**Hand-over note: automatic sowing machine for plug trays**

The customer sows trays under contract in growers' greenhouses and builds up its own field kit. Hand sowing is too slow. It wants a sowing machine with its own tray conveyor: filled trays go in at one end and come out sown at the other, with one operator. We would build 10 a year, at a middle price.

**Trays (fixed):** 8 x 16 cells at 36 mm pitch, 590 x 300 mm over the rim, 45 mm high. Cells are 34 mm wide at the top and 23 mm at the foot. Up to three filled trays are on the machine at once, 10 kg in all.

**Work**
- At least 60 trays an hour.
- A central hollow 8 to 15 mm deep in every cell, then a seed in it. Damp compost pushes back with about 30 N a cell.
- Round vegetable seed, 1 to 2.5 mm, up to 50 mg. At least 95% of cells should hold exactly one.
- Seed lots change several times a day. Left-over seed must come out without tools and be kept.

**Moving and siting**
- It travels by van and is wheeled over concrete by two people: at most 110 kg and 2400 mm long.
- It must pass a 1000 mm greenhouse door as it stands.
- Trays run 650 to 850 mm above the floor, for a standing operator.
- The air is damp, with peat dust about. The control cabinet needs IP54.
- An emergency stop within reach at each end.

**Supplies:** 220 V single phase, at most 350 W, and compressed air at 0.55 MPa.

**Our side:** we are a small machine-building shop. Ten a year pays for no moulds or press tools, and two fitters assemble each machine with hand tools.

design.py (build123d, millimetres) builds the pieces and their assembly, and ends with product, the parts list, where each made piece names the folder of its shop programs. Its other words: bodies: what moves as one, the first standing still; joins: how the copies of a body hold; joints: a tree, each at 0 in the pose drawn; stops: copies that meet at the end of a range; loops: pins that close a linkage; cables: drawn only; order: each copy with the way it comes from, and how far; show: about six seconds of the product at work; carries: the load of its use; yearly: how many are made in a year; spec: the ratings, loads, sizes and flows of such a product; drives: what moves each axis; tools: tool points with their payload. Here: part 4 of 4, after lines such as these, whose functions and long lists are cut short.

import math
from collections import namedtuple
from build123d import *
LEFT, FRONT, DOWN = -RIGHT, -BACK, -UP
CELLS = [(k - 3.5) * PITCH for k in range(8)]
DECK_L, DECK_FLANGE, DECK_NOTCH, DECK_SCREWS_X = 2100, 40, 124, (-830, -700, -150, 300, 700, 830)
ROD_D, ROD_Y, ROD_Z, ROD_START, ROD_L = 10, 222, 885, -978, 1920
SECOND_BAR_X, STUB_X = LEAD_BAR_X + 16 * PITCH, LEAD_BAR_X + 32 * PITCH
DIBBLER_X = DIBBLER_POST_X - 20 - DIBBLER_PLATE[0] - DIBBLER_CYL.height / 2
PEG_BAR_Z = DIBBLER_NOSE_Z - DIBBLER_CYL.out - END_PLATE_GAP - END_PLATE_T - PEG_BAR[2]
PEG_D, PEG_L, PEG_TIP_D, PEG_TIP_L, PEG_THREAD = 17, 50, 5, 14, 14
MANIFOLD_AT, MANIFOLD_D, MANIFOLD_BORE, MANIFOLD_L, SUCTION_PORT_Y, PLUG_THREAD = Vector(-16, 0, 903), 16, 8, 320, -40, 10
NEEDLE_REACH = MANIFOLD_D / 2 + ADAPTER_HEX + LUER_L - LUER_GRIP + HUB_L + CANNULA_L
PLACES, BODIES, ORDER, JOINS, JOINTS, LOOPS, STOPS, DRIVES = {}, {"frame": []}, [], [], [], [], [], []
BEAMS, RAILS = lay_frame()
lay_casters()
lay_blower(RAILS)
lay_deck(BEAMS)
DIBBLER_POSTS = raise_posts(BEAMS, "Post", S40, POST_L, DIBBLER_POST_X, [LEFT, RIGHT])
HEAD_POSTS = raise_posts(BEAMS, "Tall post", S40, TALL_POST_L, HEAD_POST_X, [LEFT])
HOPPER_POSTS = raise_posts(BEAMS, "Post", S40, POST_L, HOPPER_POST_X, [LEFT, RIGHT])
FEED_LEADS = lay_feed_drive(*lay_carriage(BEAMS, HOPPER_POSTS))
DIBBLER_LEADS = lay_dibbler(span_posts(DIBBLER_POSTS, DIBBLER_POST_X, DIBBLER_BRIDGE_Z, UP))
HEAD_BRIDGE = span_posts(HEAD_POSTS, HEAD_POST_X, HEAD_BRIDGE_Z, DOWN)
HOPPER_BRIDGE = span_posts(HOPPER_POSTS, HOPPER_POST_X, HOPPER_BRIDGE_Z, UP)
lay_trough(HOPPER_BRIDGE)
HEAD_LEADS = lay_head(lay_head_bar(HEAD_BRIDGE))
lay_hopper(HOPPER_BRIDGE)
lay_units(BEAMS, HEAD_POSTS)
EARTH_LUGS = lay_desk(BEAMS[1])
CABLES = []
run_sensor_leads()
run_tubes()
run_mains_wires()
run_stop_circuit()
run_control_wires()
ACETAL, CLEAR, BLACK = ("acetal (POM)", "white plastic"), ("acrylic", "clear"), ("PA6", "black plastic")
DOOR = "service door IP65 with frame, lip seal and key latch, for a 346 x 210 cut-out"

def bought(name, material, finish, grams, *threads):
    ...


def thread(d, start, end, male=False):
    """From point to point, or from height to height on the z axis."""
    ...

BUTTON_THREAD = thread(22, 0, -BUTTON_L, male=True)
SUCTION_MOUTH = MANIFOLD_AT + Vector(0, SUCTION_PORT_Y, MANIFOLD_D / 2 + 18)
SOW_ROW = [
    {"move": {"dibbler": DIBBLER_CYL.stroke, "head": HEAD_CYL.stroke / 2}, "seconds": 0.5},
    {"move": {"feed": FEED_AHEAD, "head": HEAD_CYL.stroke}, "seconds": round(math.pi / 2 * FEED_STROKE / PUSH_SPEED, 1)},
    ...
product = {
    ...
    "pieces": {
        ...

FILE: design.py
        "Mode switch": bought("selector switch 22 mm, IP65", "PA6 V0", "black plastic", 40, BUTTON_THREAD),
        "Button ring": bought("fixing ring M22 x 1 for panel switches", *BLACK, 3, thread(22, 0, 6)),
        "Door frame": bought(DOOR, "PC V0", "light grey plastic", 210),
        "Door": bought(DOOR, "PC V0", "light grey plastic", 400),
    },
    "bodies": BODIES,
    "joins": JOINS,
    "joints": JOINTS,
    "loops": LOOPS,
    "stops": STOPS,
    "drives": DRIVES,  # the machine has no guards: pegs and feed stops can pinch, so the air is dumped before anything is set
    "tools": [
        {"on": "Manifold-1", "at": MANIFOLD_AT + DOWN * NEEDLE_REACH, "payload_kg": 0.01},  # a row of seeds
        {"on": "Peg bar-1", "at": (DIBBLER_X, 0, PEG_BAR_Z - PEG_L), "payload_kg": 25},
        {"on": "Carriage bar-1", "at": (SECOND_BAR_X, 0, ROD_Z), "payload_kg": 10},  # three filled trays, which are pushed over the deck and not carried
    ],
    # 220 V, 6 A: inlet -> main switch -> breaker with 30 mA trip -> power supply (0.4 A), and -> contactor with overload -> blower (1.5 A, 7 mm cable, blower gland).
    # Earth: inlet -> the welded box's earth stud, and from it to the frame, and by the contactor's earth terminal to the blower. The door is plastic.
    # 24 V, 2.5 A: power supply -> controller (0.2 A) with its sensors (0.15 A), and -> safety relay (0.1 A).
    # Stop circuit: the relay's two channels run in series through both emergency stops, on the desk (4 mm cable) and at the infeed (5 mm cable, stop gland).
    #   It drops at a stop or a power cut, and stays off until both are unlatched and Reset is pressed and let go.
    # 24 V switched, 1 A, fused at 1.5 A: power supply -> the relay's two contacts in series -> driver board. Without it every valve and the contactor drop, and the dump valve vents the air.
    # Board outputs 1 to 5: dibbler, head, needle blast, vibrator and feed valves (0.1 A each); 6: suction valve (0.17 A); 7: soft-start dump valve (0.13 A).
    #   All go by the 6 mm cable through the valves' gland to the valve island, and on by 4 mm leads. Output 8: contactor coil (0.1 A).
    # Controller inputs 1 to 6: reed switches; 7, 8: tray sensors (2.8 mm leads to the junction block, 7 mm trunk through the sensors' gland); 9 to 11: stop, start, mode;
    #   12: the relay's signal contact; 13: outfeed sensor (4 mm lead, outfeed gland).
    # Input 12 clears the step and all outputs, so Reset moves nothing. Only Start opens the dump valve, which fills the cylinders over 3 s; the cycle begins once all three are home.
    # The feed pushes only while the pegs are up. It waits when a tray has covered the outfeed sensor for 12 rows, with its middle still 55 or more short of the deck's end, until that tray is taken off.
    # Air, 0.55 MPa, 40 l/min: air unit -> valve island -> two 6 mm tubes to each cylinder, and through a throttle each to the vibrator and to the suction valve's vent port.
    # Suction, 1 to 5 kPa by the bleed valve: needles -> manifold -> suction valve -> filter -> blower.
    "cables": CABLES,
    "order": ORDER,
    "show": SOW_ROW * 2,
    "carries": [{"on": ["Deck-1"], "newtons": 100}],
    "spec": {
        "grams": 80000,
        "size": [DECK_L, None, 1227],
        "volts": 220,
        "watts": 350,
        "ip": 54,
        "flows": [{"of": "air", "bar": 0.5, "in": SUCTION_MOUTH, "out": MANIFOLD_AT + Vector(0, y, 1 - NEEDLE_REACH), "bore": 0.6} for y in CELLS],  # the blast that clears the needles
    },
}
